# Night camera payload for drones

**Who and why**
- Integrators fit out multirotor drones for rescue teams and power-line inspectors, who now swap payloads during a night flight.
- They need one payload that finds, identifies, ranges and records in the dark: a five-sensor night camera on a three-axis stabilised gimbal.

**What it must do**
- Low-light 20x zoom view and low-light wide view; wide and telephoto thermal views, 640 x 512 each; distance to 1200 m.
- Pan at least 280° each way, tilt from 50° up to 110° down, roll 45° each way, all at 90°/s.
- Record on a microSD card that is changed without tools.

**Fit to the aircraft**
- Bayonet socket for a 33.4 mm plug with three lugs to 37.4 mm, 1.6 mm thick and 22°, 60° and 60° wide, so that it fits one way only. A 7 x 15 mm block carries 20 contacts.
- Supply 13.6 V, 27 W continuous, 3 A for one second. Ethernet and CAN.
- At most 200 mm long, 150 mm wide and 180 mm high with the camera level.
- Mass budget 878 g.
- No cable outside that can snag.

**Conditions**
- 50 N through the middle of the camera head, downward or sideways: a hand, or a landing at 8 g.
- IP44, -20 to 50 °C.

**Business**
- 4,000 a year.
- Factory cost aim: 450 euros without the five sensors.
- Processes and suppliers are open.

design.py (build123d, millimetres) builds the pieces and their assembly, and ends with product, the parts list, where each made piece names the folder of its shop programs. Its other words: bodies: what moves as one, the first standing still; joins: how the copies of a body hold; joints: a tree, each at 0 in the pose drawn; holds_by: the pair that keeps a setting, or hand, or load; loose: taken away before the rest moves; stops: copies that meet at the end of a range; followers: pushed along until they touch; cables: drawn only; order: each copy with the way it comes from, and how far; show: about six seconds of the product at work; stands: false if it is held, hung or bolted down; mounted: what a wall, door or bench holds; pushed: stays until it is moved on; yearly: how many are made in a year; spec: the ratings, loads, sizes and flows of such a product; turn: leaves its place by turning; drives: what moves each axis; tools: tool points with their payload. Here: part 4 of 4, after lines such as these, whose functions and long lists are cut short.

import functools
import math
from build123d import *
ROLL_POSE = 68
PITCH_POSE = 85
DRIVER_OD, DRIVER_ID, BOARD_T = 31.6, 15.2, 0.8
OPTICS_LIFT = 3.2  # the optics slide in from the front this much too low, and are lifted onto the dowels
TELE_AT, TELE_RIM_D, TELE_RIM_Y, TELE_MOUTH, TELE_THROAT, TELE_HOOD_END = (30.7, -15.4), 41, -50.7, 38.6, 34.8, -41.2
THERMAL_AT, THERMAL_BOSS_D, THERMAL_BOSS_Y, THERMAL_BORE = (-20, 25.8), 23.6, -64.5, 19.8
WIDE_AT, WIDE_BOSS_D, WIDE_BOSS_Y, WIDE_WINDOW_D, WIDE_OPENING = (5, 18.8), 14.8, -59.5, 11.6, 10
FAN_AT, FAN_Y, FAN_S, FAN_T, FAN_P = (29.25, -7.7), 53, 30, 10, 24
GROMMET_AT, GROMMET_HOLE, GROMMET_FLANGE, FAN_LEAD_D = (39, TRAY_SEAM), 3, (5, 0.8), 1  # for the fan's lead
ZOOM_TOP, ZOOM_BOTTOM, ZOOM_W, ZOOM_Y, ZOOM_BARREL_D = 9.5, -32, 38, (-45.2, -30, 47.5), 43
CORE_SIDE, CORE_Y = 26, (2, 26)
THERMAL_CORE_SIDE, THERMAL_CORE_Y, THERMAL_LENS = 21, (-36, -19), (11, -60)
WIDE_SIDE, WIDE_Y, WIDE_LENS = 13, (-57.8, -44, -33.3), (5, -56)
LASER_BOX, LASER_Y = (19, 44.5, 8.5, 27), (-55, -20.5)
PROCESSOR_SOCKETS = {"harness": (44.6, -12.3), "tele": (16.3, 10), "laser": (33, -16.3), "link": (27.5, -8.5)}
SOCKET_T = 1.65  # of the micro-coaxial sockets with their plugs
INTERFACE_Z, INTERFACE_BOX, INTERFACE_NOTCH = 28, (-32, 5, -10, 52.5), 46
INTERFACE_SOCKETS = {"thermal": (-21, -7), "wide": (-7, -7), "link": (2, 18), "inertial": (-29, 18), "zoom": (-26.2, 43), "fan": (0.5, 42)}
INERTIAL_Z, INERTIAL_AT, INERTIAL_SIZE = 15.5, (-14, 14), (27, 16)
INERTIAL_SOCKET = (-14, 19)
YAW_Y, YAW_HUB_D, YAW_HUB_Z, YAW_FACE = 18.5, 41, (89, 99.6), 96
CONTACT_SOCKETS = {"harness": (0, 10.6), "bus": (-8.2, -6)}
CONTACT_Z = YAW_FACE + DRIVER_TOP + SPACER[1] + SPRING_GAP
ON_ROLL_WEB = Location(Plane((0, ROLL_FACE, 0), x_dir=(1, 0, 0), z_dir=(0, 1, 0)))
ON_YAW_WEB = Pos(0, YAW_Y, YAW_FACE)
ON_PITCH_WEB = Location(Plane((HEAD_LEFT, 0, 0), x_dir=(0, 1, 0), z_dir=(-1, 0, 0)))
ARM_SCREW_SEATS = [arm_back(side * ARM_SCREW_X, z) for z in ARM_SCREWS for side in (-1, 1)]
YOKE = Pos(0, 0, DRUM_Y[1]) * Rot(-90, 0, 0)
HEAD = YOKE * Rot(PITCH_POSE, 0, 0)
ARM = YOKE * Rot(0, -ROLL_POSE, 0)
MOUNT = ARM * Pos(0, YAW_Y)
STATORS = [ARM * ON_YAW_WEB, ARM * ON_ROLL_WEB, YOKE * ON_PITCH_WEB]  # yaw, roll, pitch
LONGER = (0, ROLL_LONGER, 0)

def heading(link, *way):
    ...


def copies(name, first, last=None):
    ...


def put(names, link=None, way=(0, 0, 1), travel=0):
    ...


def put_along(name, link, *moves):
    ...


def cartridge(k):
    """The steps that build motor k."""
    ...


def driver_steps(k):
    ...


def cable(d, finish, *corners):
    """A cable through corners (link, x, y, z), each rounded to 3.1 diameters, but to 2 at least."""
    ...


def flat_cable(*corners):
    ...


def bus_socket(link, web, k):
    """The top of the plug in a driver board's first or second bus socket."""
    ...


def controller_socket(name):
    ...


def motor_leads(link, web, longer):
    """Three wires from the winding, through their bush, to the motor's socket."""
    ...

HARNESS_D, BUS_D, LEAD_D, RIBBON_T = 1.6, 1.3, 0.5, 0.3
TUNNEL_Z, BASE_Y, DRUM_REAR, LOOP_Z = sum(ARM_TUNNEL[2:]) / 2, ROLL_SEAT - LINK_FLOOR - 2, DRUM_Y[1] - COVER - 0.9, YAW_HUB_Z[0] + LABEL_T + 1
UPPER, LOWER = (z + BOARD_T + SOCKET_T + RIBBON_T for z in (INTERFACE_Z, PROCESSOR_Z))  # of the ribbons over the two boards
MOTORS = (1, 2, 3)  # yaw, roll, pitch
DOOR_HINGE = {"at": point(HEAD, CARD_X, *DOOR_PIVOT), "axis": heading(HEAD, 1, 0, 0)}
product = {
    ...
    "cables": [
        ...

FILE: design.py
        cable(BUS_D, "grey rubber", ("mount", CONTACT_SOCKETS["bus"][0], YAW_Y + CONTACT_SOCKETS["bus"][1], CONTACT_Z - 1.7), ("mount", 0, YAW_Y - 12, CONTACT_Z - 1.7), bus_socket("mount", ON_YAW_WEB, 1)),
        cable(BUS_D, "grey rubber", controller_socket("bus"), ("arm", 4, 105, 32), ("arm", 4, DRUM_REAR, 22), ("arm", 4, DRUM_REAR, 13), bus_socket("arm", ON_ROLL_WEB, 1)),
        cable(BUS_D, "grey rubber",
              bus_socket("arm", ON_ROLL_WEB, 0), ("arm", -0.7, DRUM_REAR, -0.3), ("yoke", -1, BASE_Y, 0.5), ("yoke", -41, BASE_Y, 0), ("yoke", -58.5, 65, 0), ("yoke", -62.5, 34, 0), ("yoke", -64.1, 17, 1.5), bus_socket("yoke", ON_PITCH_WEB, 1)),
        *[wire for link, web, longer in zip(("mount", "arm", "yoke"), (ON_YAW_WEB, ON_ROLL_WEB, ON_PITCH_WEB), LONGER) for wire in motor_leads(link, web, longer)],
        flat_cable(*[(INTERFACE_SOCKETS["zoom"][0], INTERFACE_NOTCH + 1, z) for z in (ZOOM_TOP, UPPER)], (*INTERFACE_SOCKETS["zoom"], UPPER)),
        flat_cable((THERMAL_AT[0], THERMAL_CORE_Y[1], UPPER), (*INTERFACE_SOCKETS["thermal"], UPPER)),
        flat_cable((WIDE_AT[0] - 3, WIDE_Y[2], 22), *[(INTERFACE_SOCKETS["wide"][0], -14, z) for z in (22, UPPER)], (*INTERFACE_SOCKETS["wide"], UPPER)),
        flat_cable((*INERTIAL_SOCKET, INERTIAL_Z + BOARD_T + SOCKET_T + RIBBON_T), *[(INTERFACE_BOX[0] - 2, INERTIAL_SOCKET[1], z) for z in (INERTIAL_Z + 3, UPPER)], (*INTERFACE_SOCKETS["inertial"], UPPER)),
        flat_cable((*INTERFACE_SOCKETS["link"], UPPER), *[(7.5, INTERFACE_SOCKETS["link"][1], z) for z in (UPPER, LOWER)], (7.5, PROCESSOR_SOCKETS["link"][1], LOWER), (*PROCESSOR_SOCKETS["link"], LOWER)),
        flat_cable((TELE_AT[0] - CORE_SIDE / 2, PROCESSOR_SOCKETS["tele"][1], -6), *[(11, PROCESSOR_SOCKETS["tele"][1], z) for z in (-6, LOWER)], (*PROCESSOR_SOCKETS["tele"], LOWER)),

        flat_cable((PROCESSOR_SOCKETS["laser"][0], LASER_Y[1], LOWER), (*PROCESSOR_SOCKETS["laser"], LOWER)),
        cable(FAN_LEAD_D, "red rubber", ("head", FAN_AT[0] - FAN_S / 2 + 2, FAN_Y - FAN_T, FAN_AT[1]), ("head", 16, GROMMET_AT[0], FAN_AT[1] - 4), ("head", 17, *GROMMET_AT), ("head", 6.5, *GROMMET_AT),
              ("head", 7, 45, 8), ("head", 7, 45, UPPER), ("head", *INTERFACE_SOCKETS["fan"], UPPER)),
    ],
    "order": [
        *[step for k in MOTORS for step in cartridge(k)],
        {"group": "pitch drive", "steps": [put("@motor 3"), put("Pitch plate-1", STATORS[2], travel=10), put(copies("Stator screw", 9, 12), STATORS[2], travel=10), *driver_steps(3), put(copies("Driver screw", 3, 4), STATORS[2], travel=10)]},
        {"group": "processor", "steps": [put("Processor board-1"), put("Processor-1", HEAD, travel=5), put("Thermal pad-1", HEAD, travel=5)]},
        {"group": "optics", "steps": [
            put("Optical frame-1"),
            put(["Zoom block-1", "Zoom lens-1"], HEAD, (0, 0, -1), 20), put(copies("Zoom screw", 1, 3), HEAD, travel=22),
            put(["Tele thermal camera-1", "Tele thermal lens-1"], HEAD, (0, 0, -1), 20), put(copies("Tele screw", 1, 3), HEAD, travel=35), put("Tele O-ring-1", HEAD, (0, -1, 0), 25),
            put(["Wide thermal camera-1", "Wide thermal lens-1"], HEAD, travel=20), put(["Wide camera-1", "Wide lens-1"], HEAD, travel=20), put("Rangefinder-1", HEAD, travel=25),
            put(copies("Foot screw", 1, 6), HEAD, travel=28), put("Wide thermal O-ring-1", HEAD, (0, -1, 0), 10),
            put("Inertial board-1", HEAD, travel=25), put(copies("Board screw", 9, 10), HEAD, travel=25),
            put("@processor", HEAD, travel=20), put("Interface board-1", HEAD, travel=15), put(copies("Board screw", 1, 8), HEAD, travel=20)]},
        {"group": "bezel", "steps": [put("Bezel-1"), put(["Zoom window-1", "Wide window-1", "Laser window-1"], HEAD, (0, -1, 0), 20), put("Bezel gasket-1", HEAD, (0, 1, 0), 10)]},
        {"group": "rear", "steps": [put("Rear cover-1"), {**put("Card door-1", HEAD, (0, -1, 0), 12), "turn": {**DOOR_HINGE, "angle": 180}}, put("Fan baffle-1", HEAD, (0, -1, 0), 8), put(["Fan frame-1", "Fan rotor-1"], HEAD, (0, -1, 0), 15), put(copies("Fan screw", 1, 2), HEAD, (0, -1, 0), 20)]},
        {"group": "shell", "steps": [put("Shell-1"), put(copies("Dowel", 1, 2), HEAD, (0, -1, 0), 10), put(copies("Dowel", 3, 4), HEAD, (0, 0, -1), 50)]},
        # The roll motor goes on the empty yoke, while a straight driver still reaches its screws; harness and bus are laid through it before the roll cover closes the pocket
        {"group": "camera", "steps": [
            put("Yoke-1"), put("@motor 2", YOKE, (0, 1, 0), 15), put(copies("Rotor screw", 5, 8), YOKE, (0, -1, 0), 16),
            put("Roll cover-1", YOKE, (0, -1, 0), 8), put(copies("Roll cover screw", 1, 2), YOKE, (0, -1, 0), 8),
            put("@shell", YOKE, (0, -1, 0), 80),
            put("@pitch drive", YOKE, (-1, 0, 0), 30), put(copies("Plate screw", 1, 2), YOKE, (-1, 0, 0), 12), put(copies("Rotor screw", 9, 12), HEAD, (1, 0, 0), 10),
            put(["Idler bearing outer ring-1", "Idler bearing inner ring-1"], YOKE, (1, 0, 0), 25), put("Idler shaft-1", YOKE, (1, 0, 0), 25), put(copies("Idler screw", 1, 3), YOKE, (1, 0, 0), 16), put("Idler bush-1", YOKE, (1, 0, 0), 25),
            put_along("@optics", HEAD, (0, 0, -OPTICS_LIFT), (0, -125, 0)), put(copies("Frame screw", 1, 4), HEAD, (0, 0, -1), 50),
            put("Fan grommet-1", HEAD, (0, 0, -1), 10), put_along("Tray-1", HEAD, (0, 0, -14), (0, -125, 0)),
            put("@bezel", HEAD, (0, -1, 0), 30), put(copies("Bezel screw", 1, 4), HEAD, (0, -1, 0), 30), put(copies("Tray screw", 1, 2), HEAD, (0, 0, -1), 16),
            put("@rear", HEAD, (0, 1, 0), 20), put(copies("Rear cover screw", 1, 4), HEAD, (0, 1, 0), 12)]},
        {"group": "plug", "steps": [put("Contact board-1"), put("Contact block-1", MOUNT, travel=8)]},
        {"group": "yaw drive", "steps": [put("Yaw housing-1"), put("@motor 1", MOUNT, (0, 0, -1), 22), put(copies("Stator screw", 1, 4), MOUNT, travel=10), *driver_steps(1)]},
        put("Arm-1"), put("Stop pin-1", ARM, (0, -1, 0), 10), put("Tunnel bush-1", ARM, (0, 1, 0), 40),
        put("Controller board-1", ARM, (0, 1, 0), 20), put(copies("Controller screw", 1, 2), ARM, (0, 1, 0), 20),
        put("Stop ring-1", MOUNT, travel=10), put("@yaw drive", MOUNT, travel=12), put(copies("Rotor screw", 1, 4), MOUNT, (0, 0, -1), 12),
        put("@camera", YOKE, (0, -1, 0), 120), put(copies("Stator screw", 5, 8), ARM, (0, 1, 0), 12), *driver_steps(2), put(copies("Driver screw", 1, 2), ARM, (0, 1, 0), 12),
        put_along("Motor limb cover-1", YOKE, (-7, 0, 0), (0, 0, -60)), put("Idler limb cover-1", YOKE, (1, 0, 0), 12),
        put(copies("Limb cover screw", 1, 2), YOKE, (-1, 0, 0), 12), put(copies("Limb cover screw", 3, 4), YOKE, (1, 0, 0), 12),
        put("Arm cover-1", ARM, (0, 1, 0), 12), *[put(copies("Arm cover screw", k + 1, k + 2), ARM, ARM_SCREW_SEATS[k].z_dir, 8) for k in range(0, len(ARM_SCREW_SEATS), 2)], put("Label plate-1", MOUNT, (0, 0, -1), 6),
        put(copies("Board spacer", 1, 2), MOUNT, travel=8), put(copies("Spring washer", 1, 2), MOUNT, travel=8), put("@plug", MOUNT, travel=8), put("Plug gasket-1", MOUNT, travel=10), put("Plug plate-1", MOUNT, travel=10), put(copies("Plug screw", 1, 2), MOUNT, travel=16), put("Plug cap-1", MOUNT, travel=10),
    ],
    "show": [
        {"move": {"roll": -ROLL_POSE, "pitch": -PITCH_POSE, "fan": 720}, "seconds": 1.2},
        {"move": {"yaw": 90, "pitch": 30 - PITCH_POSE, "fan": 1440}, "seconds": 1},
        {"move": {"yaw": -60, "roll": -40 - ROLL_POSE, "pitch": -40 - PITCH_POSE, "fan": 2160}, "seconds": 1.7},
        {"move": {"yaw": 0, "roll": 20 - ROLL_POSE, "pitch": 45 - PITCH_POSE, "fan": 2880}, "seconds": 1.1},
        {"move": {"roll": 0, "pitch": 0, "fan": 3600}, "seconds": 1},
    ],
    "stands": False,
    "mounted": ["Plug plate-1"],
    # The load is a hand on the head, or a landing at 8 g, downward or sideways
    "spec": {"grams": 878, "volts": 13.6, "watts": 27, "ip": 44, "loads": [{"on": "Shell-1", "newtons": 50, "way": heading(ARM, *way)} for way in ((0, 0, -1), (1, 0, 0))]},
}
